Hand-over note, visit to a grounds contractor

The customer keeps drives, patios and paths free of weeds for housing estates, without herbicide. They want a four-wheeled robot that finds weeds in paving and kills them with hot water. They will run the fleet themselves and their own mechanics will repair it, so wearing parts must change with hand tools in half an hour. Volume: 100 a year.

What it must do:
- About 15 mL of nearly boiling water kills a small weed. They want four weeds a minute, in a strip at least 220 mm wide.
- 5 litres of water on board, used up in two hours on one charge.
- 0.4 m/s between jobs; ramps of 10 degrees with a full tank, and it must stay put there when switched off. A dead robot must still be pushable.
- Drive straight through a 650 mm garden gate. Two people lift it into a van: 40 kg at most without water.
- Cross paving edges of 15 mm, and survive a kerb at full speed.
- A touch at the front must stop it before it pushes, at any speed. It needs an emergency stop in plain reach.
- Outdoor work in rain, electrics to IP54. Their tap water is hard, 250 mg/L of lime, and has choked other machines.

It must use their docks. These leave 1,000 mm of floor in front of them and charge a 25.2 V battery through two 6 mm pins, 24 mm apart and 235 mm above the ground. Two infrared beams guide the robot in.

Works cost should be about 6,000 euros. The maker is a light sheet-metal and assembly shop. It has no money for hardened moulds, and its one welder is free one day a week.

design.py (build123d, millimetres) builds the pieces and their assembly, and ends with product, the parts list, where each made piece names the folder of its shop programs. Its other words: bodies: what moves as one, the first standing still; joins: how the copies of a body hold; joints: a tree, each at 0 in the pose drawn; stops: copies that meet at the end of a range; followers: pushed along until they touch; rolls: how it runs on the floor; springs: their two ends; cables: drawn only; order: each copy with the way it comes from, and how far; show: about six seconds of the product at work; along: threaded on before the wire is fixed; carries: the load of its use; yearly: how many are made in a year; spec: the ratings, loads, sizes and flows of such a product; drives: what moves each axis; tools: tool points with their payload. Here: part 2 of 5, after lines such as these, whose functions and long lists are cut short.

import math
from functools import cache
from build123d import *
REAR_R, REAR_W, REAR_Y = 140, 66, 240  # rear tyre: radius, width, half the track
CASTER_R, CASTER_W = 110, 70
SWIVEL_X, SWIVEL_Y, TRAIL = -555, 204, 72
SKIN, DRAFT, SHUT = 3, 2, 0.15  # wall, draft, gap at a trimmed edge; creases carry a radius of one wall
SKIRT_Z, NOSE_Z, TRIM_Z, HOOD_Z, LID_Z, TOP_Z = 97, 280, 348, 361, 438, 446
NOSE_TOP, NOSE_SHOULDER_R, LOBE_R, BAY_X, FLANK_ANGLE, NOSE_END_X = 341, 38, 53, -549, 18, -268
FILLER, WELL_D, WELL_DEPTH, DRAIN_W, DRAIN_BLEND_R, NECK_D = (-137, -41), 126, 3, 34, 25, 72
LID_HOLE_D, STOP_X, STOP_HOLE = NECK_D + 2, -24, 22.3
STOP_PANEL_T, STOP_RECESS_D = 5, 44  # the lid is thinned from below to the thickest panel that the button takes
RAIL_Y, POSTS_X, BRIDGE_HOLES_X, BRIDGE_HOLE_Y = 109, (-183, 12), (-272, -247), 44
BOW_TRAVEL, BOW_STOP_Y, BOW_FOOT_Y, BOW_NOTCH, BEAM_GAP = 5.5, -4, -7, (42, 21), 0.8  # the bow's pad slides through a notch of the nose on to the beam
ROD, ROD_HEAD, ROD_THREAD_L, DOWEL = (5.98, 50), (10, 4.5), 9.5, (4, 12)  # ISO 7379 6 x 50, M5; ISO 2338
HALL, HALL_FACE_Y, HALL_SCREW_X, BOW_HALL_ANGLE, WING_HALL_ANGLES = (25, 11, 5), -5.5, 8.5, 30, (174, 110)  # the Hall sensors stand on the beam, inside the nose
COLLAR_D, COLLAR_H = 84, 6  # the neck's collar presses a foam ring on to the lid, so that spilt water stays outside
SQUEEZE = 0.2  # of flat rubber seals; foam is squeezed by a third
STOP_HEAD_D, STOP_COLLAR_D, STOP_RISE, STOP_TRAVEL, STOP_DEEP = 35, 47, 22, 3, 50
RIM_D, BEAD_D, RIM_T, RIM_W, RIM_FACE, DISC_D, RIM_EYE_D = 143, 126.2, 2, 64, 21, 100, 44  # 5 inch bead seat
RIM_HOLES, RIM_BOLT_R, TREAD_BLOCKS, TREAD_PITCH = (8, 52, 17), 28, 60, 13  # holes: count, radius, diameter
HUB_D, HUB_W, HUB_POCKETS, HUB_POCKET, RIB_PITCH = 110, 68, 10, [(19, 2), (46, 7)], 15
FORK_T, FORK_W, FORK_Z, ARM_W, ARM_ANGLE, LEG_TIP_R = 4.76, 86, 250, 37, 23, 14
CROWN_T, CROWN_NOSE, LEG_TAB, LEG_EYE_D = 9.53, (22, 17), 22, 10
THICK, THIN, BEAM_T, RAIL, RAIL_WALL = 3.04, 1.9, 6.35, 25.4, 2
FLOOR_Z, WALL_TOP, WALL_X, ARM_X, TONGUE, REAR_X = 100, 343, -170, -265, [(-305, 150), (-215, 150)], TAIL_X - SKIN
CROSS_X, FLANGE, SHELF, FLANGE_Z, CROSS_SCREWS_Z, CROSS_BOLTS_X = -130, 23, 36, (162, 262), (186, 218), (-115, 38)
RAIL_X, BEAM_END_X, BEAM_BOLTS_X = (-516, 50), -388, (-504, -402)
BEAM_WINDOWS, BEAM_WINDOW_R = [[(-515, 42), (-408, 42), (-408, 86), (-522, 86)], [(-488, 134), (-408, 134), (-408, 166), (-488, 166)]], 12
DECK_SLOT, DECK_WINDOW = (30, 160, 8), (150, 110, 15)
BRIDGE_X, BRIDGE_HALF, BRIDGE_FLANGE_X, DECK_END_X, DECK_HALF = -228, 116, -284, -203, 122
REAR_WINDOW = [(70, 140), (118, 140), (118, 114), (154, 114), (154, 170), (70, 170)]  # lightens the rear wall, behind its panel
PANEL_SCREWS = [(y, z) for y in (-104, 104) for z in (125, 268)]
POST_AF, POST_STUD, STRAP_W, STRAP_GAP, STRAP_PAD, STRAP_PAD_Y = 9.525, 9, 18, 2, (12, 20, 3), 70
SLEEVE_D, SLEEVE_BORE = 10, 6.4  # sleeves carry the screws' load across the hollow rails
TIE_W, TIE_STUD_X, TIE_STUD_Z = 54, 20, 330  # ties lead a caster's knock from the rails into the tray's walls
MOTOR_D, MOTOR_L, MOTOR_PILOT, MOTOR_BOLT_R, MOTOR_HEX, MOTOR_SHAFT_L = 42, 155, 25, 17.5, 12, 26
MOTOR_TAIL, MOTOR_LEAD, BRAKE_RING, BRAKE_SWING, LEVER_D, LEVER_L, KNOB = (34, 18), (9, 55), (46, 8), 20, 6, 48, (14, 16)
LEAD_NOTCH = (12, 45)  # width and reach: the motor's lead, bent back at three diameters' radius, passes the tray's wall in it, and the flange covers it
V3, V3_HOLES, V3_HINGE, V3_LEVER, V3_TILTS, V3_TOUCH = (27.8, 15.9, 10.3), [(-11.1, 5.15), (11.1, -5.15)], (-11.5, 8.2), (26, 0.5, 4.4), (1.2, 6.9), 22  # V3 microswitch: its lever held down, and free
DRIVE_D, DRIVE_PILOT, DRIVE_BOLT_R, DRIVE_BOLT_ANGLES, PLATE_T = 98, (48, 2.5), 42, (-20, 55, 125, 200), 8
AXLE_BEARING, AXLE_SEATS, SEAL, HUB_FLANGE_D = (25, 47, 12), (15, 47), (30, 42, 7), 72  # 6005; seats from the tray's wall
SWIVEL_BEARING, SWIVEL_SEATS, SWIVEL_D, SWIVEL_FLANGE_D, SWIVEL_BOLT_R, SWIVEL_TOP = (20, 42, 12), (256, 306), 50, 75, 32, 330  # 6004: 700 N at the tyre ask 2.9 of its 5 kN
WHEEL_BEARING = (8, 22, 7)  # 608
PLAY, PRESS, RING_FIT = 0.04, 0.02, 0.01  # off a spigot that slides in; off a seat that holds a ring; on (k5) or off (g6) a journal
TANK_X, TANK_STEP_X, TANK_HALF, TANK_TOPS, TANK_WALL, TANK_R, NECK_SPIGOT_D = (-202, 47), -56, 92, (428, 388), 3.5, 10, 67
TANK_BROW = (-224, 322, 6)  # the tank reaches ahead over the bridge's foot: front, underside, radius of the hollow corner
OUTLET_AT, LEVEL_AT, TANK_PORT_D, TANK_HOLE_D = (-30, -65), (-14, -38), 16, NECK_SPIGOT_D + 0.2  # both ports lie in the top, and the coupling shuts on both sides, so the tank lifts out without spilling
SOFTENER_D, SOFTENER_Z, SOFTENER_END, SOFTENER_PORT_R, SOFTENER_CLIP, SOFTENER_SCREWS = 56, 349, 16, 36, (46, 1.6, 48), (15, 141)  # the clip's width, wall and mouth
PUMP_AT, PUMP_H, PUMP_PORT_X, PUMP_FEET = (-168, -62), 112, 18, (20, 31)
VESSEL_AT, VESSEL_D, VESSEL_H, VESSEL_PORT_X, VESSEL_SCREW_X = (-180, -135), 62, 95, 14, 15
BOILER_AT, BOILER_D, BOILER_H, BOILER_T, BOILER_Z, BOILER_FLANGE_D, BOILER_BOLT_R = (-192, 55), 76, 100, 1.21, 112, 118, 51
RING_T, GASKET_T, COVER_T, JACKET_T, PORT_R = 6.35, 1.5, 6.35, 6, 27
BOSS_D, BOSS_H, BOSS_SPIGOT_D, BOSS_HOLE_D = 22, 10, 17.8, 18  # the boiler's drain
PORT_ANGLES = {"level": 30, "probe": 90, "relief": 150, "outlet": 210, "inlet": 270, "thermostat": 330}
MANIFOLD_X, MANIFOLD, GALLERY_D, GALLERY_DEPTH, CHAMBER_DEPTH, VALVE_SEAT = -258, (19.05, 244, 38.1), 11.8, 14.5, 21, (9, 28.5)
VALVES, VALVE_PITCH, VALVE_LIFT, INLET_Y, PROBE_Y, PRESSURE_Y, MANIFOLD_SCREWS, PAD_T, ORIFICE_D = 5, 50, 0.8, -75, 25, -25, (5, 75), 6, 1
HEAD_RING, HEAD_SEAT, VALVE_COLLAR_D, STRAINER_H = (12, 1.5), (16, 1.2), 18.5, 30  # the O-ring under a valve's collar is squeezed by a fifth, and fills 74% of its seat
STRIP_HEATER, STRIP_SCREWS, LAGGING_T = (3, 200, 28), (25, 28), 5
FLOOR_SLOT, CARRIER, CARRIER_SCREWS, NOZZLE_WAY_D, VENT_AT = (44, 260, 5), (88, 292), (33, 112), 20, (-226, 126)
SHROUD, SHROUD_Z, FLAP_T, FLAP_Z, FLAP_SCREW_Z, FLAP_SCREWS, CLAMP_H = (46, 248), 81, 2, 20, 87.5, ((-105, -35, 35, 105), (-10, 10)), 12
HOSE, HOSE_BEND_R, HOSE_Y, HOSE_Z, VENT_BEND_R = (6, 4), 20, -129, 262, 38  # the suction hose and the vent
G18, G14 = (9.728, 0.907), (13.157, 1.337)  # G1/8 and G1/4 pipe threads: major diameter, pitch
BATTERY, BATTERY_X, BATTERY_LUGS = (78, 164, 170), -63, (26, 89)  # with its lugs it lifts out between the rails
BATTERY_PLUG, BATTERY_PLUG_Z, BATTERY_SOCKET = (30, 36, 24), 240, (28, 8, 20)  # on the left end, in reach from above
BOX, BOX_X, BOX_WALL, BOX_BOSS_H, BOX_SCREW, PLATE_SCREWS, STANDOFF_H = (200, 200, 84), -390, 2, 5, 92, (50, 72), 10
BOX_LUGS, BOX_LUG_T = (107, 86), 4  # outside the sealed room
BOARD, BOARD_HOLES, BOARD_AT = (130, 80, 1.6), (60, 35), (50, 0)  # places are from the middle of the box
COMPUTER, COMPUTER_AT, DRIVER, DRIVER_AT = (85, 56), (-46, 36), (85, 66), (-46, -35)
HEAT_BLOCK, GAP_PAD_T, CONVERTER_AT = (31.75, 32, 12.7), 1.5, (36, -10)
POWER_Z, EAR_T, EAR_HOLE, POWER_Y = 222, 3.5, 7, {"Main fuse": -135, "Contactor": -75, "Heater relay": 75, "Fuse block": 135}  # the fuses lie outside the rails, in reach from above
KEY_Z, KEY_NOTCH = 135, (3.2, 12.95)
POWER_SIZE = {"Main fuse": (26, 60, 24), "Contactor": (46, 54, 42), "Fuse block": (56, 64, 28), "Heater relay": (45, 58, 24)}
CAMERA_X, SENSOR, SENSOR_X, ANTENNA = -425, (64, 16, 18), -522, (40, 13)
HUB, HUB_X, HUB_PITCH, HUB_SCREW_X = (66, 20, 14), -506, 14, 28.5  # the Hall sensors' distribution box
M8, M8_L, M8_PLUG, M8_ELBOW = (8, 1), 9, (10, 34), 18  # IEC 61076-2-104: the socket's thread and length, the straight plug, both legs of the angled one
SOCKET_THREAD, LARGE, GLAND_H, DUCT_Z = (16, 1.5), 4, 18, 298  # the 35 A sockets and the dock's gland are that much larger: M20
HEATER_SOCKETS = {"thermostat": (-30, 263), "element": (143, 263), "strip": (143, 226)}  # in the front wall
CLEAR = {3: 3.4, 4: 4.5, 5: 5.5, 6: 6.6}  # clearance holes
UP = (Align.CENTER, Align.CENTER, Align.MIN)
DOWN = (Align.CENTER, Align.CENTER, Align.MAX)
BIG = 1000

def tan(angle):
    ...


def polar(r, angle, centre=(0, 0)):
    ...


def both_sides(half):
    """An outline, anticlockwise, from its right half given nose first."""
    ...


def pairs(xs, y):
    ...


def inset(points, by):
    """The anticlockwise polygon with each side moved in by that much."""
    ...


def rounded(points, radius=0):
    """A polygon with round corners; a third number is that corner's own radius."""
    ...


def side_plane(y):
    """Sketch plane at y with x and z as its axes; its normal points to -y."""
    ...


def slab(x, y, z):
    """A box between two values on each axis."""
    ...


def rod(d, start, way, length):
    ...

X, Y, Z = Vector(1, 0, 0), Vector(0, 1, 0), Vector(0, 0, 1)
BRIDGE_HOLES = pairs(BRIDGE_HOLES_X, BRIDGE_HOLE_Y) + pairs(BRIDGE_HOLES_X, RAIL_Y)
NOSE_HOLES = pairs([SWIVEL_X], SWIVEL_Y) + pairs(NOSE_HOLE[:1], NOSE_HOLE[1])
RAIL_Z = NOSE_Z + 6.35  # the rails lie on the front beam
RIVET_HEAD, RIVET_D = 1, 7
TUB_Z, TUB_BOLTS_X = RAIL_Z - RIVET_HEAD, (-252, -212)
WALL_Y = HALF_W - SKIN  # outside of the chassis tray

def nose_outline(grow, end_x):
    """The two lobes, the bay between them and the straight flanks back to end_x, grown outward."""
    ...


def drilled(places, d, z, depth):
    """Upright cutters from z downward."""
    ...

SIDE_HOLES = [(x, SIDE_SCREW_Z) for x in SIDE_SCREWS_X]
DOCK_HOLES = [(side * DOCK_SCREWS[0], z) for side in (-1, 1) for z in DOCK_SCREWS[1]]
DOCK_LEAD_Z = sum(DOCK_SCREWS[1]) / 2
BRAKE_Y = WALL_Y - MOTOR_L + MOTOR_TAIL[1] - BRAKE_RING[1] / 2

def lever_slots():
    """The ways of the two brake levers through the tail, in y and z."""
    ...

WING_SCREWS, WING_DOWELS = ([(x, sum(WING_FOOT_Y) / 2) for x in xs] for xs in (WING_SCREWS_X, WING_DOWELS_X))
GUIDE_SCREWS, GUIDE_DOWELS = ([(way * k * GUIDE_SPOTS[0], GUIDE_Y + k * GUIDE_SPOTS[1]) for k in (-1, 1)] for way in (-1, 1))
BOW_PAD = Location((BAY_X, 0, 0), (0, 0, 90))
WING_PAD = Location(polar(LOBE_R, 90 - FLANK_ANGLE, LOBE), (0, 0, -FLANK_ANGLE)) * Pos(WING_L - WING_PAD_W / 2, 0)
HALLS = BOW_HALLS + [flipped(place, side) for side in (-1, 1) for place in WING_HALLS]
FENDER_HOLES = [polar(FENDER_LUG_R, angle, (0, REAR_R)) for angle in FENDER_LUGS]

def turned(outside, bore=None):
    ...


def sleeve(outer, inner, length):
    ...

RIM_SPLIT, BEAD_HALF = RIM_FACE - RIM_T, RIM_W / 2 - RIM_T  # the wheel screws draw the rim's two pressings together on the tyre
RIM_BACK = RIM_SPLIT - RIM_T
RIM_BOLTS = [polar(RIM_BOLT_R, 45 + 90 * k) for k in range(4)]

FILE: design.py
def make_rear_tyre():
    half, lip = REAR_W / 2, RIM_D / 2
    side = [(BEAD_D / 2, BEAD_HALF), (lip + 0.5, BEAD_HALF), (lip + 3, half), (REAR_R, half, 14)]
    with BuildPart() as tyre:
        with BuildSketch(Plane.XZ):
            add(rounded(side + [(r, -z, *rest) for r, z, *rest in side[::-1]]))
            with Locations(*[(REAR_R, z) for z in (-TREAD_PITCH, 0, TREAD_PITCH)]):
                Rectangle(6, 3, mode=Mode.SUBTRACT)
        revolve(axis=Axis.Z)
        with BuildPart(mode=Mode.PRIVATE) as groove:
            with BuildSketch(Plane.XZ):
                for way in (-1, 1):
                    add(rounded([(REAR_R + 1, way * 16), (REAR_R - 3, way * 16), (REAR_R - 3, way * (half - 3), 11), (REAR_R - 17, way * (half - 2)), (REAR_R - 17, way * (half + 1)), (REAR_R + 1, way * (half + 1))]))
            extrude(amount=1.5, both=True)
        add([Rot(Z=k * 360 / TREAD_BLOCKS) * cut for k in range(TREAD_BLOCKS) for cut in groove.solids()], mode=Mode.SUBTRACT)
    return tyre.part


def make_caster_tyre():
    half = CASTER_W / 2
    side = [(HUB_D / 2, HUB_W / 2), (HUB_D / 2 + 12, half), (CASTER_R, half, 15)]
    with BuildPart() as tyre:
        with BuildSketch(Plane.XZ):
            add(rounded(side + [(r, -z, *rest) for r, z, *rest in side[::-1]]))
            with Locations(*[(CASTER_R, k * RIB_PITCH) for k in (-1, 0, 1)]):
                SlotOverall(10, 4.5, mode=Mode.SUBTRACT)
        revolve(axis=Axis.Z)
    return tyre.part


def make_caster_hub():
    seat, width, half = WHEEL_BEARING[1] - 4 * PRESS, WHEEL_BEARING[2], HUB_W / 2
    with BuildPart() as hub:
        add(turned([(HUB_D, -half), (HUB_D, half)], [(seat, -half), (seat, width - half), (seat - 4, width - half), (seat - 4, half - width), (seat, half - width), (seat, half)]))
        for way in (-1, 1):
            with BuildSketch(Plane.XY.offset(way * half)):
                with PolarLocations(0, HUB_POCKETS, 12):
                    add(rounded(both_sides(HUB_POCKET), 1.5))
            extrude(amount=-way * (half - 3), mode=Mode.SUBTRACT)
    return hub.part


def bent(path, t, r=None):
    """The section of a bent strip: one face follows the path, and the metal lies on its left."""
    r, points = r or t, [Vector(p) for p in path]
    ways = [(b - a).normalized() for a, b in zip(points, points[1:])]
    near, far = [], []
    for point, u, v in zip(points, ways[:1] + ways, ways + ways[-1:]):
        other, turn = point + (u + v).rotate(Axis.Z, 90) * (t / (1 + u.dot(v))), u.cross(v).Z
        radii = (0, 0) if abs(turn) < 1e-6 else (r + t, r) if turn > 0 else (r, r + t)
        near.append((point.X, point.Y, radii[0]))
        far.append((other.X, other.Y, radii[1]))
    return rounded(near + far[::-1])


STEM_SPIGOT_D, CROWN_Z = 20, FORK_Z - CROWN_T
LEG_TOP_X, LEG_TOP_W = TRAIL - (CROWN_Z - CASTER_R) * tan(ARM_ANGLE), ARM_W / math.cos(math.radians(ARM_ANGLE))


def make_fork_leg():
    """Flat; the origin is the wheel's axle, y points up. Its tab lies in a notch of the crown."""
    down, across = Vector(polar(LEG_TIP_R, ARM_ANGLE - 90)), Vector(polar(ARM_W / 2, ARM_ANGLE))
    x, y = LEG_TOP_X - TRAIL, CROWN_Z - CASTER_R
    top = [(x + side * width / 2, y + rise) for side in (1, -1) for width, rise in ((LEG_TOP_W, 0), (LEG_TAB, 0), (LEG_TAB, CROWN_T))[::side]]
    with BuildPart() as leg:
        with BuildSketch():
            add(rounded([*[(p.X, p.Y, LEG_TIP_R) for p in (down - across, down + across)], *top]))
            Circle(LEG_EYE_D / 2, mode=Mode.SUBTRACT)
        extrude(amount=FORK_T)
    return leg.part


def make_fork_crown():
    """z is the swivel axis."""
    half, front, back = FORK_W / 2, LEG_TOP_X - LEG_TOP_W / 2, LEG_TOP_X + LEG_TOP_W / 2
    with BuildPart() as crown:
        with BuildSketch():
            add(rounded(both_sides([(-CROWN_NOSE[0], CROWN_NOSE[1]), (front, half), (back, half)]), 2))
            with Locations(*pairs([LEG_TOP_X], half)):
                Rectangle(LEG_TAB + 0.2, 2 * FORK_T, mode=Mode.SUBTRACT)
            Circle(STEM_SPIGOT_D / 2 + 0.1, mode=Mode.SUBTRACT)
        extrude(amount=CROWN_T)
    return crown.part


# ======== The drives, swivels, chassis, water system and electrics below lie under the covers
# ======== Drives: z points outward from the tray's wall
AXLE_D, SEAT_OD, BEARING_W = AXLE_BEARING
HOUSING_END = AXLE_SEATS[1] + BEARING_W + SEAL[2] + 1
HUB_FACE = REAR_Y + RIM_BACK - WALL_Y
CLIP, STEM_CLIP = (23.9, 1.2, 3, 4.4, 4.2), (19, 1.2, 2.6, 4, 3.6)  # DIN 471 25 x 1.2 and 20 x 1.2: groove diameter, thickness, width, lugs, gap
CLIP_SLOT, AXLE_START, SOCKET_AF, SOCKET_L = 1.3, 11, MOTOR_HEX + 0.05, 16
DRIVE_BOLTS = [polar(DRIVE_BOLT_R, angle) for angle in DRIVE_BOLT_ANGLES]
MOTOR_BOLTS = [polar(MOTOR_BOLT_R, 45 + 90 * k) for k in range(4)]
FLANGE_BOLTS, MOTOR_SCREW_Z = pairs([0], DRIVE_BOLT_R), 6  # two screws keep the drive together on the bench
MOTOR_FLANGE = ([(DRIVE_PILOT[0], -DRIVE_PILOT[1], 0.5), (DRIVE_PILOT[0], 0), (DRIVE_D, 0, 0.5), (DRIVE_D, PLATE_T, 0.5), (SEAT_OD - PLAY, PLATE_T), (SEAT_OD - PLAY, AXLE_SEATS[0], 0.4)],
                [(MOTOR_D + 0.5, -DRIVE_PILOT[1]), (MOTOR_D + 0.5, 0), (MOTOR_PILOT, 0, 0.4), (MOTOR_PILOT, MOTOR_SCREW_Z), (43, MOTOR_SCREW_Z), (43, AXLE_SEATS[0])])
AXLE_HOUSING = ([(DRIVE_D, PLATE_T, 0.5), (DRIVE_D, 2 * PLATE_T, 0.5), (56, 2 * PLATE_T, 2), (56, HOUSING_END, 0.8)],
                [(SEAT_OD, PLATE_T, 0.8), (SEAT_OD, AXLE_SEATS[1] + BEARING_W), (SEAL[1], AXLE_SEATS[1] + BEARING_W), (SEAL[1], HOUSING_END, 0.5)])
AXLE_SPAN = AXLE_SEATS[1] - AXLE_SEATS[0] - BEARING_W
AXLE_SPACER, AXLE_SLEEVE = sleeve(SEAT_OD - 0.2, 42, AXLE_SPAN), sleeve(30, AXLE_D + 0.2, AXLE_SPAN)  # between the outer and between the inner rings
AXLE_GROOVE = (AXLE_SEATS[0] - CLIP_SLOT, AXLE_SEATS[0])
JOURNAL_D, SHANK_D = AXLE_D + RING_FIT, AXLE_D - RING_FIT  # the wheel's bearing is pressed on to its shoulder; the lightly loaded one slides on, between sleeve and circlip
AXLE = ([(SHANK_D, AXLE_START, 0.6), (SHANK_D, AXLE_GROOVE[0]), (CLIP[0], AXLE_GROOVE[0]), (CLIP[0], AXLE_GROOVE[1]), (SHANK_D, AXLE_GROOVE[1]), (SHANK_D, AXLE_SEATS[1] - 2),
         (JOURNAL_D, AXLE_SEATS[1]), (JOURNAL_D, AXLE_SEATS[1] + BEARING_W), (SEAL[0], AXLE_SEATS[1] + BEARING_W, 0.6), (SEAL[0], HUB_FACE - PLATE_T),
         (HUB_FLANGE_D, HUB_FACE - PLATE_T, 0.5), (HUB_FLANGE_D, HUB_FACE, 0.5), (AXLE_D - PLAY, HUB_FACE), (AXLE_D - PLAY, HUB_FACE + 2 * RIM_T, 0.5)],
        [(MOTOR_HEX + 0.2, AXLE_START), (MOTOR_HEX + 0.2, HUB_FACE - PLATE_T), (0, HUB_FACE - PLATE_T), (0, HUB_FACE + 2 * RIM_T)])


def holed(part, *patterns):
    """The part with through holes along z: (places, diameter) for each pattern."""
    with BuildPart() as result:
        add(part)
        for places, d in patterns:
            add(drilled(places, d, BIG, 2 * BIG), mode=Mode.SUBTRACT)
    return result.part


def make_motor_flange():
    return holed(turned(*MOTOR_FLANGE), (DRIVE_BOLTS, CLEAR[6]), (MOTOR_BOLTS, CLEAR[4]), (FLANGE_BOLTS, 4))


def make_axle_housing():
    return holed(turned(*AXLE_HOUSING), (DRIVE_BOLTS, CLEAR[6]), (FLANGE_BOLTS, CLEAR[4]))


def make_axle_spacer():
    return turned(*AXLE_SPACER)


def make_axle_sleeve():
    return turned(*AXLE_SLEEVE)


def make_axle():
    with BuildPart() as axle:
        add(holed(turned(*AXLE), (RIM_BOLTS, 6)))
        with BuildSketch(Plane.XY.offset(AXLE_START)):
            RegularPolygon(SOCKET_AF / 2, 6, major_radius=False)  # takes the gearmotor's 12 mm hexagon
        extrude(amount=SOCKET_L, mode=Mode.SUBTRACT)
    return axle.part


def make_gearmotor():
    tail = MOTOR_TAIL[1] - MOTOR_L
    with BuildPart() as case:
        add(turned([(MOTOR_TAIL[0], -MOTOR_L, 1), (MOTOR_TAIL[0], tail), (MOTOR_D, tail, 1), (MOTOR_D, -66), (MOTOR_D - 3, -66), (MOTOR_D - 3, -62), (MOTOR_D, -62),
                    (MOTOR_D, 0, 0.5), (MOTOR_PILOT - PLAY, 0), (MOTOR_PILOT - PLAY, 2)], [(0, -MOTOR_L), (0, -20), (15.06, -20), (15.06, 2)]))
        add(drilled(MOTOR_BOLTS, 4, 0, 10), mode=Mode.SUBTRACT)
        add(rod(MOTOR_LEAD[0], (0, 0, MOTOR_LEAD[1] - WALL_Y), Y, MOTOR_D / 2 + 1))  # its moulded lead leaves upward
    return case.part


LEVER_THREAD_L = 5


def make_brake_ring():
    """The cam that holds the brake off; it clicks in at both ends of its swing."""
    d, width = BRAKE_RING
    return unit(stack((d, 0.1 - width / 2, width / 2 - 0.1)), [*stack((MOTOR_TAIL[0] + 0.1, -width, width)), rod(LEVER_D, (d / 2, 0, 0), -X, LEVER_THREAD_L + 0.5)])


def make_brake_lever():
    return turned([(LEVER_D, 0, 0.5), (LEVER_D, LEVER_L), (KNOB[0], LEVER_L, 3), (KNOB[0], LEVER_L + KNOB[1], 3)])


def make_brake_switch():
    """z = 0 is its middle; y points to the lever, x to the lever's end."""
    length, height, t = V3
    ears = [Pos(*V3_HINGE, side * (t / 2 - 1.2)) * Solid.make_box(3, 2, 2.4).translate((-1.5, -1, -1.2)) for side in (-1, 1)]
    return unit([block(length, height, -t / 2, t / 2, 1), *ears], drilled(V3_HOLES, 3.1, t / 2, t) + drilled([V3_HINGE], 1.6, t / 2 - 1, t - 2))


V3_LEVER_PLACE, V3_LEVER_TOP = Location(V3_HINGE, V3_TILTS[0]), 0.9


def make_switch_lever():
    """As the brake's lever holds it down."""
    length, t, width = V3_LEVER
    return unit([V3_LEVER_PLACE * slab((0, length), (V3_LEVER_TOP - t, V3_LEVER_TOP), (-width / 2, width / 2)), *drilled([V3_HINGE], 1.4, V3[2] / 2 - 1.1, V3[2] - 2.2)])


# A switch lies under each brake lever, and is closed only while that lever is down and its brake can act
V3_ROD = (V3_LEVER_PLACE * Pos(V3_TOUCH, V3_LEVER_TOP + LEVER_D / 2)).position
BRAKE_SWITCHES = [Plane((REAR_X - THICK - V3[2] / 2, side * (BRAKE_Y + V3_ROD.X), REAR_R - V3_ROD.Y), x_dir=-side * Y, z_dir=-side * X).location for side in (-1, 1)]
SWITCH_STUDS = [tuple((place * Pos(at)).position)[1:] for place in BRAKE_SWITCHES for at in V3_HOLES]


def make_motor_shaft():
    with BuildPart() as shaft:
        add(rod(15, (0, 0, -19.8), Z, 24))
        with BuildSketch():
            RegularPolygon(MOTOR_HEX / 2, 6, major_radius=False)
        extrude(amount=MOTOR_SHAFT_L)
    return shaft.part


# ======== Swivels: z is the swivel axis, with the floor at 0
STEM_D, SWIVEL_SEAT_D, SWIVEL_W = SWIVEL_BEARING[0] - RING_FIT, SWIVEL_BEARING[1] - PRESS, SWIVEL_BEARING[2]
STEM_CLIP_Z, SWIVEL_BORE_D, SWIVEL_WAIST_D, CAP_GRIP = SWIVEL_SEATS[1] + SWIVEL_W, 44, 37, 0.08
SWIVEL_BOLTS = [polar(SWIVEL_BOLT_R, 45 + 90 * k) for k in range(4)]
SWIVEL_HOUSING = ([(SWIVEL_D, SWIVEL_SEATS[0], 0.5), (SWIVEL_D, NOSE_Z - PLATE_T), (SWIVEL_FLANGE_D, NOSE_Z - PLATE_T, 0.5), (SWIVEL_FLANGE_D, NOSE_Z, 0.5), (SWIVEL_D, NOSE_Z), (SWIVEL_D, SWIVEL_TOP, 0.8)],
                  [(SWIVEL_SEAT_D, SWIVEL_SEATS[0], 0.4), (SWIVEL_SEAT_D, SWIVEL_SEATS[0] + SWIVEL_W), (SWIVEL_WAIST_D, SWIVEL_SEATS[0] + SWIVEL_W), (SWIVEL_WAIST_D, SWIVEL_SEATS[1]), (SWIVEL_SEAT_D, SWIVEL_SEATS[1]),
                   (SWIVEL_SEAT_D, STEM_CLIP_Z + 1), (SWIVEL_BORE_D, STEM_CLIP_Z + 3), (SWIVEL_BORE_D, SWIVEL_TOP, 0.5)])
SWIVEL_CAP = ([(SWIVEL_BORE_D + CAP_GRIP, SWIVEL_TOP - 6, 0.5), (SWIVEL_BORE_D + CAP_GRIP, SWIVEL_TOP), (SWIVEL_D - 3, SWIVEL_TOP), (SWIVEL_D - 3, SWIVEL_TOP + 2), (14, SWIVEL_TOP + 2), (14, NOSE_TOP - SKIN, 0.5)],
              [(3, SWIVEL_TOP - 6), (3, NOSE_TOP - SKIN)])
STEM_GROOVE, STEM_COLLAR_D, STEM_SHOULDER_D = (STEM_CLIP_Z, STEM_CLIP_Z + CLIP_SLOT), 30, 25
STEM = ([(STEM_SPIGOT_D, CROWN_Z - 4, 0.5), (STEM_SPIGOT_D, FORK_Z), (STEM_COLLAR_D, FORK_Z), (STEM_COLLAR_D, FORK_Z + 3), (STEM_SHOULDER_D, FORK_Z + 3), (STEM_SHOULDER_D, SWIVEL_SEATS[0]),
         (STEM_D, SWIVEL_SEATS[0]), (STEM_D, STEM_GROOVE[0]), (STEM_CLIP[0], STEM_GROOVE[0]), (STEM_CLIP[0], STEM_GROOVE[1]), (STEM_D, STEM_GROOVE[1]), (STEM_D, STEM_CLIP_Z + 4, 0.8)],)
STEM_SPACER = sleeve(STEM_SHOULDER_D - 0.5, SWIVEL_BEARING[0] + 0.5, SWIVEL_SEATS[1] - SWIVEL_SEATS[0] - SWIVEL_W)
HUB_SPACER = sleeve(12, WHEEL_BEARING[0] + 0.2, HUB_W - 2 * WHEEL_BEARING[2])
FORK_GAP, FORK_BORE = FORK_W - 2 * FORK_T, WHEEL_BEARING[0] + 0.1
FORK_SPACER_L = (FORK_GAP - HUB_W) / 2 - 0.1  # pressed into its leg; the wheel slides in over the chamfer, and the M8 bolt draws the legs up
FORK_SPACER = ([(LEG_EYE_D + 2 * PRESS, -4.5, 0.4), (LEG_EYE_D + 2 * PRESS, 0), (14, 0), (14, FORK_SPACER_L, 1)], [(FORK_BORE, -4.5), (FORK_BORE, FORK_SPACER_L)])
PIN_CHAMFER, PIN_TAP, PIN_DRILL = 0.4, 12, (4.2, 15)


def pin(d, length):
    """Round bar, tapped M5 at both ends."""
    with BuildPart() as part:
        Cylinder(d / 2, length, align=UP)
        chamfer(part.edges().filter_by(GeomType.CIRCLE), PIN_CHAMFER)
        for z, way in ((0, Z), (length, -Z)):
            add([rod(5, (0, 0, z), way, PIN_TAP), rod(PIN_DRILL[0], (0, 0, z), way, PIN_DRILL[1])], mode=Mode.SUBTRACT)
    return part.part


def make_swivel_housing():
    return holed(turned(*SWIVEL_HOUSING), (SWIVEL_BOLTS, 5))


def make_swivel_cap():
    return turned(*SWIVEL_CAP)


def make_stem():
    return turned(*STEM)


def make_stem_spacer():
    return turned(*STEM_SPACER)


def make_hub_spacer():
    return turned(*HUB_SPACER)


def make_fork_spacer():
    return turned(*FORK_SPACER)


# ======== Chassis
CLINCH = {3: (4.2, 6.3, 1.5), 4: (5.4, 7.9, 2), 5: (6.4, 8.7, 2), 6: (8.7, 11, 4)}  # hole, body, height
BED_Z, INNER_Y, RAIL_TOP = FLOOR_Z + THICK, WALL_Y - THICK, RAIL_Z + RAIL
DECK_Z, REAR_WEB_X = RAIL_TOP + THIN, REAR_X - THICK
BOILER_BOLTS = [polar(BOILER_BOLT_R, 45 * k) for k in range(8)]
LEGS = [(BOILER_AT[0] + x, BOILER_AT[1] + y) for x, y in BOILER_BOLTS[1::2]]
PUMP_HOLES = [(PUMP_AT[0] + x, PUMP_AT[1] + y) for x, y in pairs((-PUMP_FEET[0], PUMP_FEET[0]), PUMP_FEET[1])]
BATTERY_HOLES = pairs((BATTERY_X - BATTERY_LUGS[0], BATTERY_X + BATTERY_LUGS[0]), BATTERY_LUGS[1])
VALVE_YS = [(k - VALVES // 2) * VALVE_PITCH for k in range(VALVES)]
MANIFOLD_HOLES = pairs((-MANIFOLD_SCREWS[0], MANIFOLD_SCREWS[0]), MANIFOLD_SCREWS[1])
VALVE_HOLES, PORT_HOLES, CARRIER_HOLES = [(0, y) for y in VALVE_YS], [(0, y) for y in (INLET_Y, PRESSURE_Y, PROBE_Y)], pairs((-CARRIER_SCREWS[0], CARRIER_SCREWS[0]), CARRIER_SCREWS[1])
VESSEL_HOLES = [(VESSEL_AT[0] + side * VESSEL_SCREW_X, VESSEL_AT[1]) for side in (-1, 1)]
TIE_HOLES = [(CROSS_BOLTS_X[0] + side * TIE_STUD_X, TIE_STUD_Z) for side in (-1, 1)]
CROSS_HOLES = [(x, z) for x in CROSS_BOLTS_X for z in CROSS_SCREWS_Z]
WALL_BOLTS = [(x, REAR_R + z) for x, z in DRIVE_BOLTS]
POWER_HOLES = {name: [(POWER_Y[name], POWER_Z + k * (size[1] / 2 + EAR_HOLE)) for k in (-1, 1)] for name, size in POWER_SIZE.items()}


def cut_holes(plane, depth, *patterns):
    """Cutters on both sides of a plane: (places, diameter) for each pattern."""
    return [plane * rod(d, (*place, -depth), Z, 2 * depth) for places, d in patterns for place in places]


def make_tray():
    flat = WALL_Y - 2 * THICK
    with BuildPart() as tray:
        with BuildSketch(Plane.YZ):
            add(bent([(-WALL_Y, WALL_TOP), (-WALL_Y, FLOOR_Z), (WALL_Y, FLOOR_Z), (WALL_Y, WALL_TOP)], THICK))
        extrude(amount=BIG, both=True)
        with BuildSketch(Plane.XZ):
            add(rounded([(WALL_X, 0), (REAR_X - 1, 0), (REAR_X - 1, WALL_TOP, 5), (ARM_X, WALL_TOP, 5), (ARM_X, WALL_TOP - 22, 5), (WALL_X, RAIL_Z + 5, 10)]))
        extrude(amount=BIG, both=True, mode=Mode.INTERSECT)
        with BuildSketch(Plane.XY.offset(FLOOR_Z)):  # the floor runs on under the skirt
            add(rounded([(*p, 8 * (p[0] < WALL_X)) for p in both_sides([*TONGUE, (WALL_X, flat - 8)])]))
        extrude(amount=THICK)
        add(cut_holes(Plane.XZ, BIG, ([(0, REAR_R)], DRIVE_PILOT[0] + 0.25), (WALL_BOLTS, CLINCH[6][0]), (CROSS_HOLES, CLEAR[5]), (SIDE_HOLES + FENDER_HOLES, CLINCH[4][0]), (TIE_HOLES, 5)), mode=Mode.SUBTRACT)
        with BuildSketch(Plane.XZ):
            with Locations((0, REAR_R)):
                RectangleRounded(*LEAD_NOTCH, 3, align=(Align.CENTER, Align.MIN))
        extrude(amount=BIG, both=True, mode=Mode.SUBTRACT)
        add(cut_holes(Plane.XY.offset(FLOOR_Z), 5, (LEGS + VESSEL_HOLES, CLEAR[5]), (PUMP_HOLES, CLINCH[4][0]), (BATTERY_HOLES, CLINCH[5][0]), ([VENT_AT], HOSE[0] + 1), ([BOILER_AT], BOSS_D + 6)), mode=Mode.SUBTRACT)
        with BuildSketch(Plane((MANIFOLD_X, 0, FLOOR_Z))):  # the manifold comes down through one slot, with its valves and their leads
            RectangleRounded(*FLOOR_SLOT)
            with Locations(*CARRIER_HOLES):
                Circle(CLINCH[4][0] / 2)
        extrude(amount=THICK, mode=Mode.SUBTRACT)
    return tray.part


def cross_wall(back, way, shelf, bolt_x):
    """A web whose back lies at that x, with flanges that point that way for the tray's walls, and a shelf for the rails and the tank."""
    t, tip, half = THICK, back + way * FLANGE, RAIL_Y + 14
    with BuildPart() as wall:
        with BuildSketch(Plane.YZ.offset(back)):
            add(rounded([(side * (INNER_Y - 2 * t - 0.5), z, 3) for side, z in ((-1, BED_Z + 1), (1, BED_Z + 1), (1, RAIL_Z - 2 * t - 0.5), (-1, RAIL_Z - 2 * t - 0.5))]))
        extrude(amount=way * t)
        with BuildSketch(Plane.XY.offset(FLANGE_Z[0])):
            add(bent([(tip, INNER_Y), (back, INNER_Y), (back, -INNER_Y), (tip, -INNER_Y)][::way], t))
        extrude(amount=FLANGE_Z[1] - FLANGE_Z[0])
        with BuildSketch(Plane.XZ):
            add(bent([(back + way * shelf, RAIL_Z), (back, RAIL_Z), (back, FLANGE_Z[1])][::way], t))
        extrude(amount=half, both=True)
        add(cut_holes(Plane.XZ, BIG, ([(bolt_x, z) for z in CROSS_SCREWS_Z], CLINCH[5][0])), mode=Mode.SUBTRACT)
        add(cut_holes(Plane.XY.offset(RAIL_Z), 5, (pairs([bolt_x], RAIL_Y), CLINCH[5][0])), mode=Mode.SUBTRACT)
    return wall.part

def make_front_wall():
    with BuildPart() as wall:
        add(cross_wall(CROSS_X, 1, FLANGE, CROSS_BOLTS_X[0]))
        add(cut_holes(Plane.YZ.offset(CROSS_X), 4, (list(HEATER_SOCKETS.values())[:2], SOCKET_THREAD[0] + LARGE + 0.3), ([HEATER_SOCKETS["strip"]], SOCKET_THREAD[0] + 0.3)), mode=Mode.SUBTRACT)
    return wall.part


POWER_STUDS = [hole for holes in POWER_HOLES.values() for hole in holes]


def make_rear_wall():
    with BuildPart() as wall:
        add(cross_wall(REAR_X, -1, SHELF, CROSS_BOLTS_X[1]))
        add(cut_holes(Plane.YZ.offset(REAR_X), 4, (PANEL_SCREWS, CLINCH[4][0]), (POWER_STUDS, 4), (SWITCH_STUDS, 3), (DOCK_HOLES, CLEAR[4]),
                      ([(0, DOCK_LEAD_Z)], SOCKET_THREAD[0] + LARGE + 0.3)), mode=Mode.SUBTRACT)
        with BuildSketch(Plane.YZ.offset(REAR_X)):  # 22 mm panel device with its notch, IEC 60947-5-1
            with Locations((0, KEY_Z)):
                Circle(STOP_HOLE / 2)
                Rectangle(*KEY_NOTCH, align=(Align.CENTER, Align.MIN))
            add(lever_slots())
            add([rounded([(side * y, z) for y, z in REAR_WINDOW], 6) for side in (-1, 1)])
        extrude(amount=-THICK, mode=Mode.SUBTRACT)
    return wall.part


RAIL_HOLES, SLEEVES_X = [(BEAM_BOLTS_X, CLEAR[6]), (TUB_BOLTS_X + CROSS_BOLTS_X, CLEAR[5])], BEAM_BOLTS_X + TUB_BOLTS_X + CROSS_BOLTS_X
RAIL_TOP_HOLES = [(POSTS_X, RIVET_D), (SLEEVES_X, SLEEVE_D + 0.2)]
RAIL_SLEEVE = sleeve(SLEEVE_D, SLEEVE_BORE, RAIL - RAIL_WALL)


def make_rail():
    """A square tube along x, its underside on z = 0."""
    with BuildPart() as rail:
        add(slab(RAIL_X, (-RAIL / 2, RAIL / 2), (0, RAIL)))
        add(slab(RAIL_X, (RAIL_WALL - RAIL / 2, RAIL / 2 - RAIL_WALL), (RAIL_WALL, RAIL - RAIL_WALL)), mode=Mode.SUBTRACT)
        for xs, d in RAIL_HOLES:
            add(drilled([(x, 0) for x in xs], d, RAIL, RAIL), mode=Mode.SUBTRACT)
        for xs, d in RAIL_TOP_HOLES:
            add(drilled([(x, 0) for x in xs], d, RAIL, RAIL_WALL), mode=Mode.SUBTRACT)
    return rail.part


def make_rail_sleeve():
    return turned(*RAIL_SLEEVE)


CLIP_HOLES = [(side * SOFTENER_SCREWS[0], SOFTENER_SCREWS[1]) for side in (-1, 1)]


def make_rail_tie():
    """The left one carries the softener's clip."""
    with BuildPart() as tie:
        with BuildSketch(Plane.YZ):
            add(bent([(RAIL_Y - 10, RAIL_TOP), (INNER_Y, RAIL_TOP), (INNER_Y, TIE_STUD_Z + 10)], THICK))
        extrude(amount=TIE_W / 2, both=True)
        add(cut_holes(Plane.XY.offset(RAIL_TOP), 5, ([(0, RAIL_Y)], CLEAR[5]), (CLIP_HOLES, CLINCH[4][0])), mode=Mode.SUBTRACT)
        add(cut_holes(side_plane(INNER_Y), 5, ([(side * TIE_STUD_X, TIE_STUD_Z) for side in (-1, 1)], CLEAR[5])), mode=Mode.SUBTRACT)
    return tie.part


def spots(place, points):
    return [((place * Pos(*p)).position.X, (place * Pos(*p)).position.Y) for p in points]


HALL_Y, CAMERA_HOLES = HALL_FACE_Y - HALL[1] / 2, pairs([CAMERA_X], 22)
HALL_HOLES, HUB_HOLES = [(side * HALL_SCREW_X, HALL_Y) for side in (-1, 1)], [(side * HUB_SCREW_X, 0) for side in (-1, 1)]
HALL_SPOTS, HUB_SPOTS = [spot for place in HALLS for spot in spots(place, HALL_HOLES)], spots(Pos(HUB_X, 0), HUB_HOLES)
FOOT_SPOTS, DOWEL_SPOTS = (spots(BOW_PAD, guide) + [(x, side * y) for side in (-1, 1) for x, y in spots(WING_PAD, wing)] for guide, wing in ((GUIDE_SCREWS, WING_SCREWS), (GUIDE_DOWELS, WING_DOWELS)))
SWIVELS = pairs([SWIVEL_X], SWIVEL_Y)
SWIVEL_SPOTS = [spot for at in SWIVELS for spot in spots(Pos(*at), SWIVEL_BOLTS)]
BEAM_TAPS, BEAM_REAMS = [(HALL_SPOTS + HUB_SPOTS, 3), (FOOT_SPOTS, 4), (NOSE_HOLES[2:], 5)], [(DOWEL_SPOTS, DOWEL[0])]


def make_front_beam():
    with BuildPart() as beam:
        with BuildSketch(Plane.XY.offset(NOSE_Z)):
            add(nose_outline(-SKIN - BEAM_GAP, BEAM_END_X))
            with Locations((BAY_X - BOW_STOP_Y, 0)):  # a flat for the bow's pad to stop on
                Rectangle(10, BOW_NOTCH[0], align=(Align.MAX, Align.CENTER), mode=Mode.SUBTRACT)
            for side in (-1, 1):
                for window in BEAM_WINDOWS:
                    add(rounded([(x, side * y) for x, y in window], BEAM_WINDOW_R), mode=Mode.SUBTRACT)
        extrude(amount=BEAM_T)
        add(cut_holes(Plane.XY.offset(NOSE_Z), 10, *BEAM_TAPS, *BEAM_REAMS, (SWIVELS, SWIVEL_D + 0.4), (SWIVEL_SPOTS, CLEAR[5]), (pairs(BEAM_BOLTS_X, RAIL_Y), CLEAR[6]),
                      (CAMERA_HOLES, CLEAR[4])), mode=Mode.SUBTRACT)
    return beam.part


WINDOW_Z = (TRIM_Z + HOOD_Z) / 2
SENSOR_HOLES = [(-22, WINDOW_Z), (22, WINDOW_Z)]
BOX_HOLES = pairs((-PLATE_SCREWS[0], PLATE_SCREWS[0]), PLATE_SCREWS[1])
BOX_FEET = pairs((-BOX_LUGS[0], BOX_LUGS[0]), BOX_LUGS[1])
CABLE_DROP_X, ELEMENT_WAY_D = -250, 38  # the element is unscrewed from above


def make_deck():
    front = SENSOR_X + 2 * THIN + 0.5
    with BuildPart() as deck:
        with BuildSketch(Plane.XY.offset(RAIL_TOP)):
            add(rounded(both_sides([(front, DECK_HALF), (DECK_END_X, DECK_HALF)]), 4))
            with Locations((CABLE_DROP_X - 2, 0)):
                RectangleRounded(*DECK_SLOT, mode=Mode.SUBTRACT)
            with Locations((BOX_X, 0)):
                RectangleRounded(*DECK_WINDOW, mode=Mode.SUBTRACT)  # outside air for the box's floor
        extrude(amount=THIN)
        with BuildSketch(Plane.XZ):  # tab for the range sensor
            add(bent([(SENSOR_X, WINDOW_Z + 9), (SENSOR_X, RAIL_TOP), (front + 5, RAIL_TOP)], THIN))
        extrude(amount=SENSOR[0] / 2, both=True)
        add(cut_holes(Plane.XY.offset(RAIL_TOP), 3, (pairs(BEAM_BOLTS_X, RAIL_Y), CLEAR[6]), (pairs(TUB_BOLTS_X, RAIL_Y), CLEAR[5]),
                      (spots(Pos(BOX_X, 0), BOX_FEET), CLINCH[4][0]), ([BOILER_AT], ELEMENT_WAY_D)), mode=Mode.SUBTRACT)
        add(cut_holes(Plane.YZ.offset(SENSOR_X), 3, (SENSOR_HOLES, CLEAR[3]), ([(0, WINDOW_Z)], M8[0] + 2)), mode=Mode.SUBTRACT)
    return deck.part


def make_bridge():
    """Carries the middle of the lid, and shields the electronics from the tank."""
    with BuildPart() as bridge:
        with BuildSketch(Plane.XZ):
            add(bent([(BRIDGE_FLANGE_X, LID_Z - THIN), (BRIDGE_X - THIN, LID_Z - THIN), (BRIDGE_X - THIN, DECK_Z), (DECK_END_X, DECK_Z)], THIN))
        extrude(amount=BRIDGE_HALF, both=True)
        add(cut_holes(Plane.XY.offset(LID_Z), 3, (BRIDGE_HOLES, CLINCH[3][0])) + cut_holes(Plane.XY.offset(DECK_Z), 3, (pairs(TUB_BOLTS_X[1:], RAIL_Y), CLEAR[5]), ([BOILER_AT], ELEMENT_WAY_D)), mode=Mode.SUBTRACT)
    return bridge.part


STRAP_Z = RAIL_TOP + RIVET_HEAD
LID_POST_L, NOSE_POST_L, POST_TAP = LID_Z - STRAP_Z - THIN, NOSE_TOP - SKIN - RAIL_Z, 9
POST_RELIEF = (3.8, 1.5)


def post(length):
    """Hexagon bar: an M5 stud below, tapped M3 above."""
    with BuildPart() as part:
        with BuildSketch():
            RegularPolygon(POST_AF / 2, 6, major_radius=False)
        extrude(amount=length)
        add(turned([(5, -POST_STUD, 0.5), (5, -POST_RELIEF[1]), (POST_RELIEF[0], -POST_RELIEF[1]), (POST_RELIEF[0], 0)]))
        add(drilled([(0, 0)], 3, length, POST_TAP) + drilled([(0, 0)], 2.5, length, POST_TAP + 2), mode=Mode.SUBTRACT)
    return part.part


def make_lid_post():
    return post(LID_POST_L)


def make_nose_post():
    return post(NOSE_POST_L)


def strap(tank_top):
    """Holds the tank down through two foam pads."""
    leg, foot, top = TANK_HALF + 1, RAIL_Y + 10, tank_top + STRAP_GAP
    with BuildPart() as part:
        with BuildSketch(Plane.YZ):
            add(bent([(-foot, STRAP_Z), (-leg, STRAP_Z), (-leg, top), (leg, top), (leg, STRAP_Z), (foot, STRAP_Z)], THIN))
        extrude(amount=STRAP_W / 2, both=True)
        add(cut_holes(Plane.XY.offset(STRAP_Z), 3, (pairs([0], RAIL_Y), CLEAR[5])), mode=Mode.SUBTRACT)
    return part.part


def make_front_strap():
    return holed(strap(TANK_TOPS[0]), ([(FILLER[0] - POSTS_X[0], FILLER[1])], COLLAR_D + 3))


def make_rear_strap():
    return strap(TANK_TOPS[1])


# ======== Water
SUCTION_AT, FEED_AT = ((PUMP_AT[0] + side * PUMP_PORT_X, PUMP_AT[1]) for side in (1, -1))
VESSEL_PORTS, VESSEL_TOP = [(VESSEL_AT[0] + side * VESSEL_PORT_X, VESSEL_AT[1]) for side in (1, -1)], BED_Z + VESSEL_H
BOILER_RIM_Z = BOILER_Z + BOILER_H + BOILER_T
COVER_Z, RING_Z = BOILER_RIM_Z + GASKET_T * (1 - SQUEEZE), BOILER_RIM_Z - BOILER_T - RING_T
COVER_TOP, PUMP_TOP = COVER_Z + COVER_T, BED_Z + PUMP_H
PORTS = {name: polar(PORT_R, angle) for name, angle in PORT_ANGLES.items()}
PORT_AT = {name: polar(PORT_R, angle, BOILER_AT) for name, angle in PORT_ANGLES.items()}
ELEMENT_THREAD, BOILER_CORNER_R, BOILER_LIP_R = (20, 1.5), 20, 2
MANIFOLD_Z = FLOOR_Z + PAD_T
MANIFOLD_TOP = MANIFOLD_Z + MANIFOLD[2]
VALVE_THREAD, VALVE_THREAD_L, NOZZLE_L, PLUG_L, MANIFOLD_TAP_L = (12, 1), 7, 6, 12, 8
LEG_D = 9.525


def tank_body(depth):
    (front, back), (high, low), (brow, under, hollow_r) = TANK_X, TANK_TOPS, TANK_BROW
    outline = inset([(front, RAIL_Z), (back, RAIL_Z), (back, low), (TANK_STEP_X, low), (TANK_STEP_X, high), (brow, high), (brow, under), (front, under)], depth)
    radii = [TANK_R + 2 - depth] * 3 + [TANK_R + depth] + [TANK_R + 2 - depth] * 3 + [hollow_r + depth]
    with BuildPart() as body:
        with BuildSketch(Plane.XZ):
            add(rounded([(*p, r) for p, r in zip(outline, radii)]))
        extrude(amount=TANK_HALF - depth, both=True)
        fillet(body.edges().group_by(Axis.Y)[0] + body.edges().group_by(Axis.Y)[-1], TANK_R - depth)
    return body.part


def make_tank():
    with BuildPart() as tank:
        add(tank_body(0))
        add(tank_body(TANK_WALL), mode=Mode.SUBTRACT)
        add([rod(TANK_HOLE_D, (*FILLER, TANK_TOPS[0]), -Z, 8), *drilled([OUTLET_AT, LEVEL_AT], TANK_PORT_D, TANK_TOPS[1], 8)], mode=Mode.SUBTRACT)
    return tank.part


def make_boiler_cup():
    """z = 0 is the underside of its floor."""
    r, rim = BOILER_D / 2 + BOILER_T, BOILER_H
    with BuildPart() as cup:
        with BuildSketch(Plane.XZ):
            add(rounded([(0, 0), (r, 0, BOILER_CORNER_R + BOILER_T), (r, rim, BOILER_LIP_R), (BOILER_FLANGE_D / 2, rim), (BOILER_FLANGE_D / 2, rim + BOILER_T),
                         (r - BOILER_T, rim + BOILER_T, BOILER_LIP_R + BOILER_T), (r - BOILER_T, BOILER_T, BOILER_CORNER_R), (0, BOILER_T)]))
        revolve(axis=Axis.Z)
    return holed(cup.part, (BOILER_BOLTS, CLEAR[5]), (CENTRE, BOSS_HOLE_D))


DRAIN_BOSS = ([(BOSS_D, -BOSS_H, 0.5), (BOSS_D, 0), (BOSS_SPIGOT_D, 0), (BOSS_SPIGOT_D, BOILER_T, 0.3)],)


def make_drain_boss():
    return holed(turned(*DRAIN_BOSS), (CENTRE, G14[0]))  # ISO 228 G1/4


def disc(d, t, *patterns):
    with BuildPart() as part:
        Cylinder(d / 2, t, align=UP)
    return holed(part.part, *patterns)


CENTRE = [(0, 0)]
COVER_TAPS = [(CENTRE, *ELEMENT_THREAD), *[([at], *G18) for at in PORTS.values()]]


def make_boiler_ring():
    return disc(BOILER_FLANGE_D, RING_T, (CENTRE, BOILER_D + 2 * (BOILER_T + BOILER_LIP_R) + 0.5), (BOILER_BOLTS[::2], 5), (BOILER_BOLTS[1::2], CLEAR[5]))


def make_boiler_gasket():
    return disc(BOILER_FLANGE_D, GASKET_T, (CENTRE, BOILER_D + 4), (BOILER_BOLTS, CLEAR[5]))


def make_boiler_cover():
    return disc(BOILER_FLANGE_D, COVER_T, (BOILER_BOLTS, CLEAR[5]), *[tap[:2] for tap in COVER_TAPS])


LEG_L = RING_Z - BED_Z


def make_boiler_leg():
    return pin(LEG_D, LEG_L)


G18_CORE, G18_TAP, VALVE_TAP, PLUG_TAP = 8.8, 10, VALVE_THREAD_L + 1.6, PLUG_L + 3  # 8 and 12 of full thread, ISO 1179-1
CHAMBER_D, STRIP_TAP_L = VALVE_THREAD[0] - VALVE_THREAD[1], 6
STRIP_HOLES = [(side * STRIP_SCREWS[0], -STRIP_SCREWS[1]) for side in (-1, 1)]


def make_manifold():
    """z = 0 is its top. A gallery joins five cavities for cartridge valves, each above its nozzle, with a seat at its mouth for the valve's head seal.
    A strip heater keeps the whole bar as hot as the boiler."""
    width, length, height = MANIFOLD
    lead_in = turned([(VALVE_SEAT[0], -CHAMBER_DEPTH - (CHAMBER_D - VALVE_SEAT[0]) / 2 / tan(59)), (CHAMBER_D, -CHAMBER_DEPTH), (CHAMBER_D, 0)])
    with BuildPart() as bar:
        Box(width, length, height, align=DOWN)
        cuts = [rod(GALLERY_D, (0, -length / 2, -GALLERY_DEPTH), Y, length)]
        cuts += [rod(G14[0], (0, side * length / 2, -GALLERY_DEPTH), -side * Y, PLUG_TAP) for side in (-1, 1)]  # ISO 228 G1/4
        for y in VALVE_YS:
            cuts += [rod(d, (0, y, 0), -Z, depth) for d, depth in (HEAD_SEAT, (VALVE_THREAD[0], VALVE_TAP), VALVE_SEAT)]
            cuts += [Pos(0, y) * lead_in, rod(G18[0], (0, y, -height), Z, G18_TAP)]  # ISO 228 G1/8
        cuts += drilled(PORT_HOLES, G18[0], 0, G18_TAP) + drilled(PORT_HOLES, G18_CORE, 0, GALLERY_DEPTH)
        cuts += [rod(d, (*at, -height), Z, depth) for at in MANIFOLD_HOLES for d, depth in ((4, MANIFOLD_TAP_L), (3.3, MANIFOLD_TAP_L + 2))]
        cuts += [rod(d, (-width / 2, y, z), X, depth) for y, z in STRIP_HOLES for d, depth in ((3, STRIP_TAP_L), (2.5, STRIP_TAP_L + 2))]
        for cut in cuts:
            add(cut, mode=Mode.SUBTRACT)
    return bar.part


def make_manifold_plate():
    """Closes the slot in the tray's floor; the manifold stands on it on insulating washers."""
    with BuildPart() as plate:
        with BuildSketch():
            RectangleRounded(*CARRIER, 6)
        extrude(amount=THIN)
    return holed(plate.part, (VALVE_HOLES, NOZZLE_WAY_D), (MANIFOLD_HOLES + CARRIER_HOLES, CLEAR[4]), ([(x - MANIFOLD_X, y) for x, y in (VENT_AT, *LEGS[1:3])], 12))


SHROUD_TOP = FLOOR_Z - THIN
# The long and the short sides of the shroud: the way that each faces, how far out it lies, its length and its screws
SHROUD_SIDES = [(X, SHROUD[0] / 2, SHROUD[1] - 2 * (2 * THIN + 0.5), FLAP_SCREWS[0]), (Y, SHROUD[1] / 2, SHROUD[0] - 2 * (2 * THIN + 0.5), FLAP_SCREWS[1])]


def make_shroud():
    """A shallow frame for the four flaps that keep the steam on the weeds; all that hangs lower gives way to a stone. z = 0 is its top."""
    drop = SHROUD_Z - SHROUD_TOP
    with BuildPart() as shroud:
        for plane, (_, half, length, _) in zip((Plane.XZ, Plane.YZ), SHROUD_SIDES):
            with BuildSketch(plane):
                add(bent([(half, drop), (half, 0), (-half, 0), (-half, drop)], THIN))
            extrude(amount=length / 2, both=True)
        add(cut_holes(Plane.XY, 3, (VALVE_HOLES, NOZZLE_WAY_D), (MANIFOLD_HOLES, CLEAR[4])), mode=Mode.SUBTRACT)
        for plane, places in zip((Plane.YZ, Plane.XZ), FLAP_SCREWS):
            add(cut_holes(plane, BIG, ([(at, FLAP_SCREW_Z - SHROUD_TOP) for at in places], CLINCH[4][0])), mode=Mode.SUBTRACT)
    return shroud.part


def strip(length, drop, t, screws):
    """A flat strip that hangs that far below its row of screws."""
    with BuildPart() as part:
        with BuildSketch():
            with Locations((0, CLAMP_H / 2)):
                RectangleRounded(length, CLAMP_H / 2 + drop, 2, align=(Align.CENTER, Align.MAX))
        extrude(amount=t)
    return holed(part.part, ([(x, 0) for x in screws], CLEAR[4]))


def make_long_flap():
    return strip(SHROUD[1], FLAP_SCREW_Z - FLAP_Z, FLAP_T, FLAP_SCREWS[0])


def make_end_flap():
    return strip(SHROUD[0] - 1, FLAP_SCREW_Z - FLAP_Z, FLAP_T, FLAP_SCREWS[1])


def make_long_clamp():
    return strip(SHROUD_SIDES[0][2], CLAMP_H / 2, THIN, FLAP_SCREWS[0])


def make_end_clamp():
    return strip(SHROUD_SIDES[1][2], CLAMP_H / 2, THIN, FLAP_SCREWS[1])


# ======== Control board and its plate
def offsets(centre, x, y):
    return [(centre[0] + i * x, centre[1] + j * y) for i in (-1, 1) for j in (-1, 1)]


BOARD_SPOTS = offsets(BOARD_AT, BOARD_HOLES[1], BOARD_HOLES[0])
MODULE_HOLES = {size: offsets((0, 0), size[0] / 2 - 4, size[1] / 2 - 4) for size in (COMPUTER, DRIVER)}
STANDOFFS = BOARD_SPOTS + spots(Pos(*COMPUTER_AT), MODULE_HOLES[COMPUTER]) + spots(Pos(*DRIVER_AT), MODULE_HOLES[DRIVER])
PLATE_Z = DECK_Z + BOX_WALL + BOX_BOSS_H
BOARD_Z, BOX_TOP = PLATE_Z + STANDOFF_H, DECK_Z + BOX[2]


# The boards' 15 W go down through a block under each, between two gap pads, into the floor of the die-cast box, which lies on the deck with heat paste.
# Floor, deck, rails and beam give 1 W/K to the outside air under the nose, and the box's walls take 0.5 W/K from the air under the hood.
# With 30 C outside and 50 C under the hood the box is at 47 C, and the computer's underside, 0.4 K/W above it, at 50 C.
HEAT_SPOTS, HEAT_BLOCK_Z = [COMPUTER_AT, DRIVER_AT, CONVERTER_AT], (DECK_Z + BOX_WALL + BOARD_Z - HEAT_BLOCK[2]) / 2


def make_heat_block():
    with BuildPart() as bar:
        Box(*HEAT_BLOCK, align=UP)
    return bar.part


def make_board_plate():
    with BuildPart() as plate:
        with BuildSketch():
            RectangleRounded(BOX[0] - 12, BOX[1] - 40, 5)
            with Locations(*HEAT_SPOTS):
                Rectangle(HEAT_BLOCK[0] + 0.6, HEAT_BLOCK[1] + 0.8, mode=Mode.SUBTRACT)
        extrude(amount=THIN)
    return holed(plate.part, (BOX_HOLES, CLEAR[4]), (STANDOFFS, CLINCH[3][0]))


def make_control_board():
    with BuildPart() as board:
        with BuildSketch():
            Rectangle(*BOARD[:2])
        extrude(amount=BOARD[2])
    return holed(board.part, (offsets((0, 0), *BOARD_HOLES), 3.2))


# ======== Bought units, drawn by their outsides
def hexagon(af, z, height):
    return Solid.extrude(Face(Wire.make_polygon([(*polar(af / math.sqrt(3), 60 * k), z) for k in range(6)])), (0, 0, height))


def unit(adds, cuts=()):
    with BuildPart() as part:
        for shape in adds:
            add(shape)
        for shape in cuts:
            add(shape, mode=Mode.SUBTRACT)
    return part.part


def stack(*rows):
    """Cylinders on the z axis: (diameter, from, to)."""
    return [rod(d, (0, 0, low), Z, high - low) for d, low, high in rows]


def block(x, y, low, high, radius=2):
    with BuildPart() as part:
        with BuildSketch(Plane.XY.offset(low)):
            RectangleRounded(x, y, radius)
        extrude(amount=high - low)
    return part.part


STOP_NECK = 13


def make_stop_body():
    collar = turned([(22, -STOP_PANEL_T - 8), (22, 0), (STOP_COLLAR_D, 0), (STOP_COLLAR_D, 2.5), (STOP_COLLAR_D - 10, 6), (31, 6), (31, STOP_NECK)])
    return unit([collar], stack((16.2, -4, STOP_NECK)))


def make_stop_head():
    return turned([(16, STOP_TRAVEL - 4), (16, STOP_NECK + STOP_TRAVEL), (STOP_HEAD_D, STOP_NECK + STOP_TRAVEL, 0.6), (STOP_HEAD_D, STOP_RISE - 3), (STOP_HEAD_D - 5, STOP_RISE - 0.8), (14, STOP_RISE)])


def make_stop_nut():
    return unit([hexagon(27, -STOP_PANEL_T - 6, 6)], stack((22, -20, 0)))


def make_stop_contacts():
    return unit([block(30, 30, -STOP_PANEL_T - 14, -STOP_PANEL_T - 8), block(20, 38, -STOP_DEEP, -STOP_PANEL_T - 14, 1)])


def make_ring(outer, inner, height):
    return unit(stack((outer, 0, height)), stack((inner, 0, height)))


def keyed(d, low, high, key):
    """A connector's insert with its flat."""
    return rod(d, (0, 0, low), Z, high - low) - slab((d / 2 - key, d), (-d, d), (low, high))


def m8_socket(place):
    return place * (rod(M8[0], (0, 0, -0.5), Z, M8_L + 0.5) - keyed(5.5, 3, M8_L, 0.8))


def m8_plug(body):
    floor = M8_L + 0.5  # clear of the socket's end
    return unit([unit(body, stack((M8[0], 0, floor))), keyed(5.3, 4, floor, 0.8)])


def make_sensor_plug():
    d, length = M8_PLUG
    return m8_plug(stack((d, 2, length - 12), (d - 3, length - 12, length)))


def make_elbow_plug():
    """Its boot points along x."""
    d = M8_PLUG[0]
    return m8_plug([*stack((d, 2, M8_ELBOW + d / 2)), rod(d - 2, (0, 0, M8_ELBOW), X, M8_ELBOW)])


BATTERY_END = Plane((0, -BATTERY[1] / 2, BATTERY_PLUG_Z - BED_Z), x_dir=X, z_dir=-Y).location


def make_battery():
    lugs = [Pos(0, side * (BATTERY_LUGS[1] - 4)) * block(BATTERY[0] - 8, 20, 0, 5, 4) for side in (-1, 1)]
    d, height, bore = BATTERY_SOCKET
    return unit([block(BATTERY[0], BATTERY[1], 0, BATTERY[2], 6), *lugs, BATTERY_END * rod(d, (0, 0, 0), Z, height)],
                [*drilled([(x - BATTERY_X, y) for x, y in BATTERY_HOLES], CLEAR[5], 5, 5), BATTERY_END * keyed(bore, 0, height, 2)])


def make_battery_plug():
    _, height, bore = BATTERY_SOCKET
    return unit([keyed(bore, 1, height, 2), block(*BATTERY_PLUG[:2], height, height + BATTERY_PLUG[2], 4)])


def make_power_unit(name):
    """A case with two screw ears, its back on z = 0."""
    x, y, height = POWER_SIZE[name]
    return unit([block(x, y, 0, height, 3), block(16, y + 2 * EAR_HOLE + 10, 0, EAR_T, 4)], drilled(pairs([0], y / 2 + EAR_HOLE), CLEAR[4], EAR_T, EAR_T))


KEY_BEZEL = 30  # bezel diameter
KEY_RIM = 9  # bezel height above the panel
KEY_FACE = 19  # diameter of the turning part in the bezel
KEY_TALL = 42  # highest point above the panel
KEY_DRAWN = 45
KEY_PANEL = 2  # panel thickness that the nut is drawn for
KEY_DEPTH = 45  # depth behind the panel's front, without wires


def make_key_head():
    with BuildPart() as head:
        with Locations((0, 0, KEY_RIM / 2)):
            Cylinder(KEY_BEZEL / 2, KEY_RIM)
        chamfer(head.edges().group_by(Axis.Z)[-1], 1.5)
        with Locations((0, 0, -8)):
            Cylinder(11, 16)  # M22 barrel through the panel
        with Locations((0, 11.5, -0.4 * KEY_PANEL)):
            Box(3, 2.4, 0.8 * KEY_PANEL)  # lug that sits in the hole's notch
        with Locations((0, 0, KEY_RIM / 2 + 1)):
            Cylinder(KEY_FACE / 2 + 0.15, KEY_RIM - 2, mode=Mode.SUBTRACT)  # pocket for the turning part
        with Locations((0, 0, -9)):
            Cylinder(8, 14, mode=Mode.SUBTRACT)
    return head.part


def make_key_nut():
    with BuildPart() as nut:
        with Locations((0, 0, -KEY_PANEL - 2.5)):
            Cylinder(14.3, 5)
            Cylinder(11, 5, mode=Mode.SUBTRACT)
            with PolarLocations(14.6, 12):
                Cylinder(1.2, 5, mode=Mode.SUBTRACT)  # grips for the ring spanner
    return nut.part
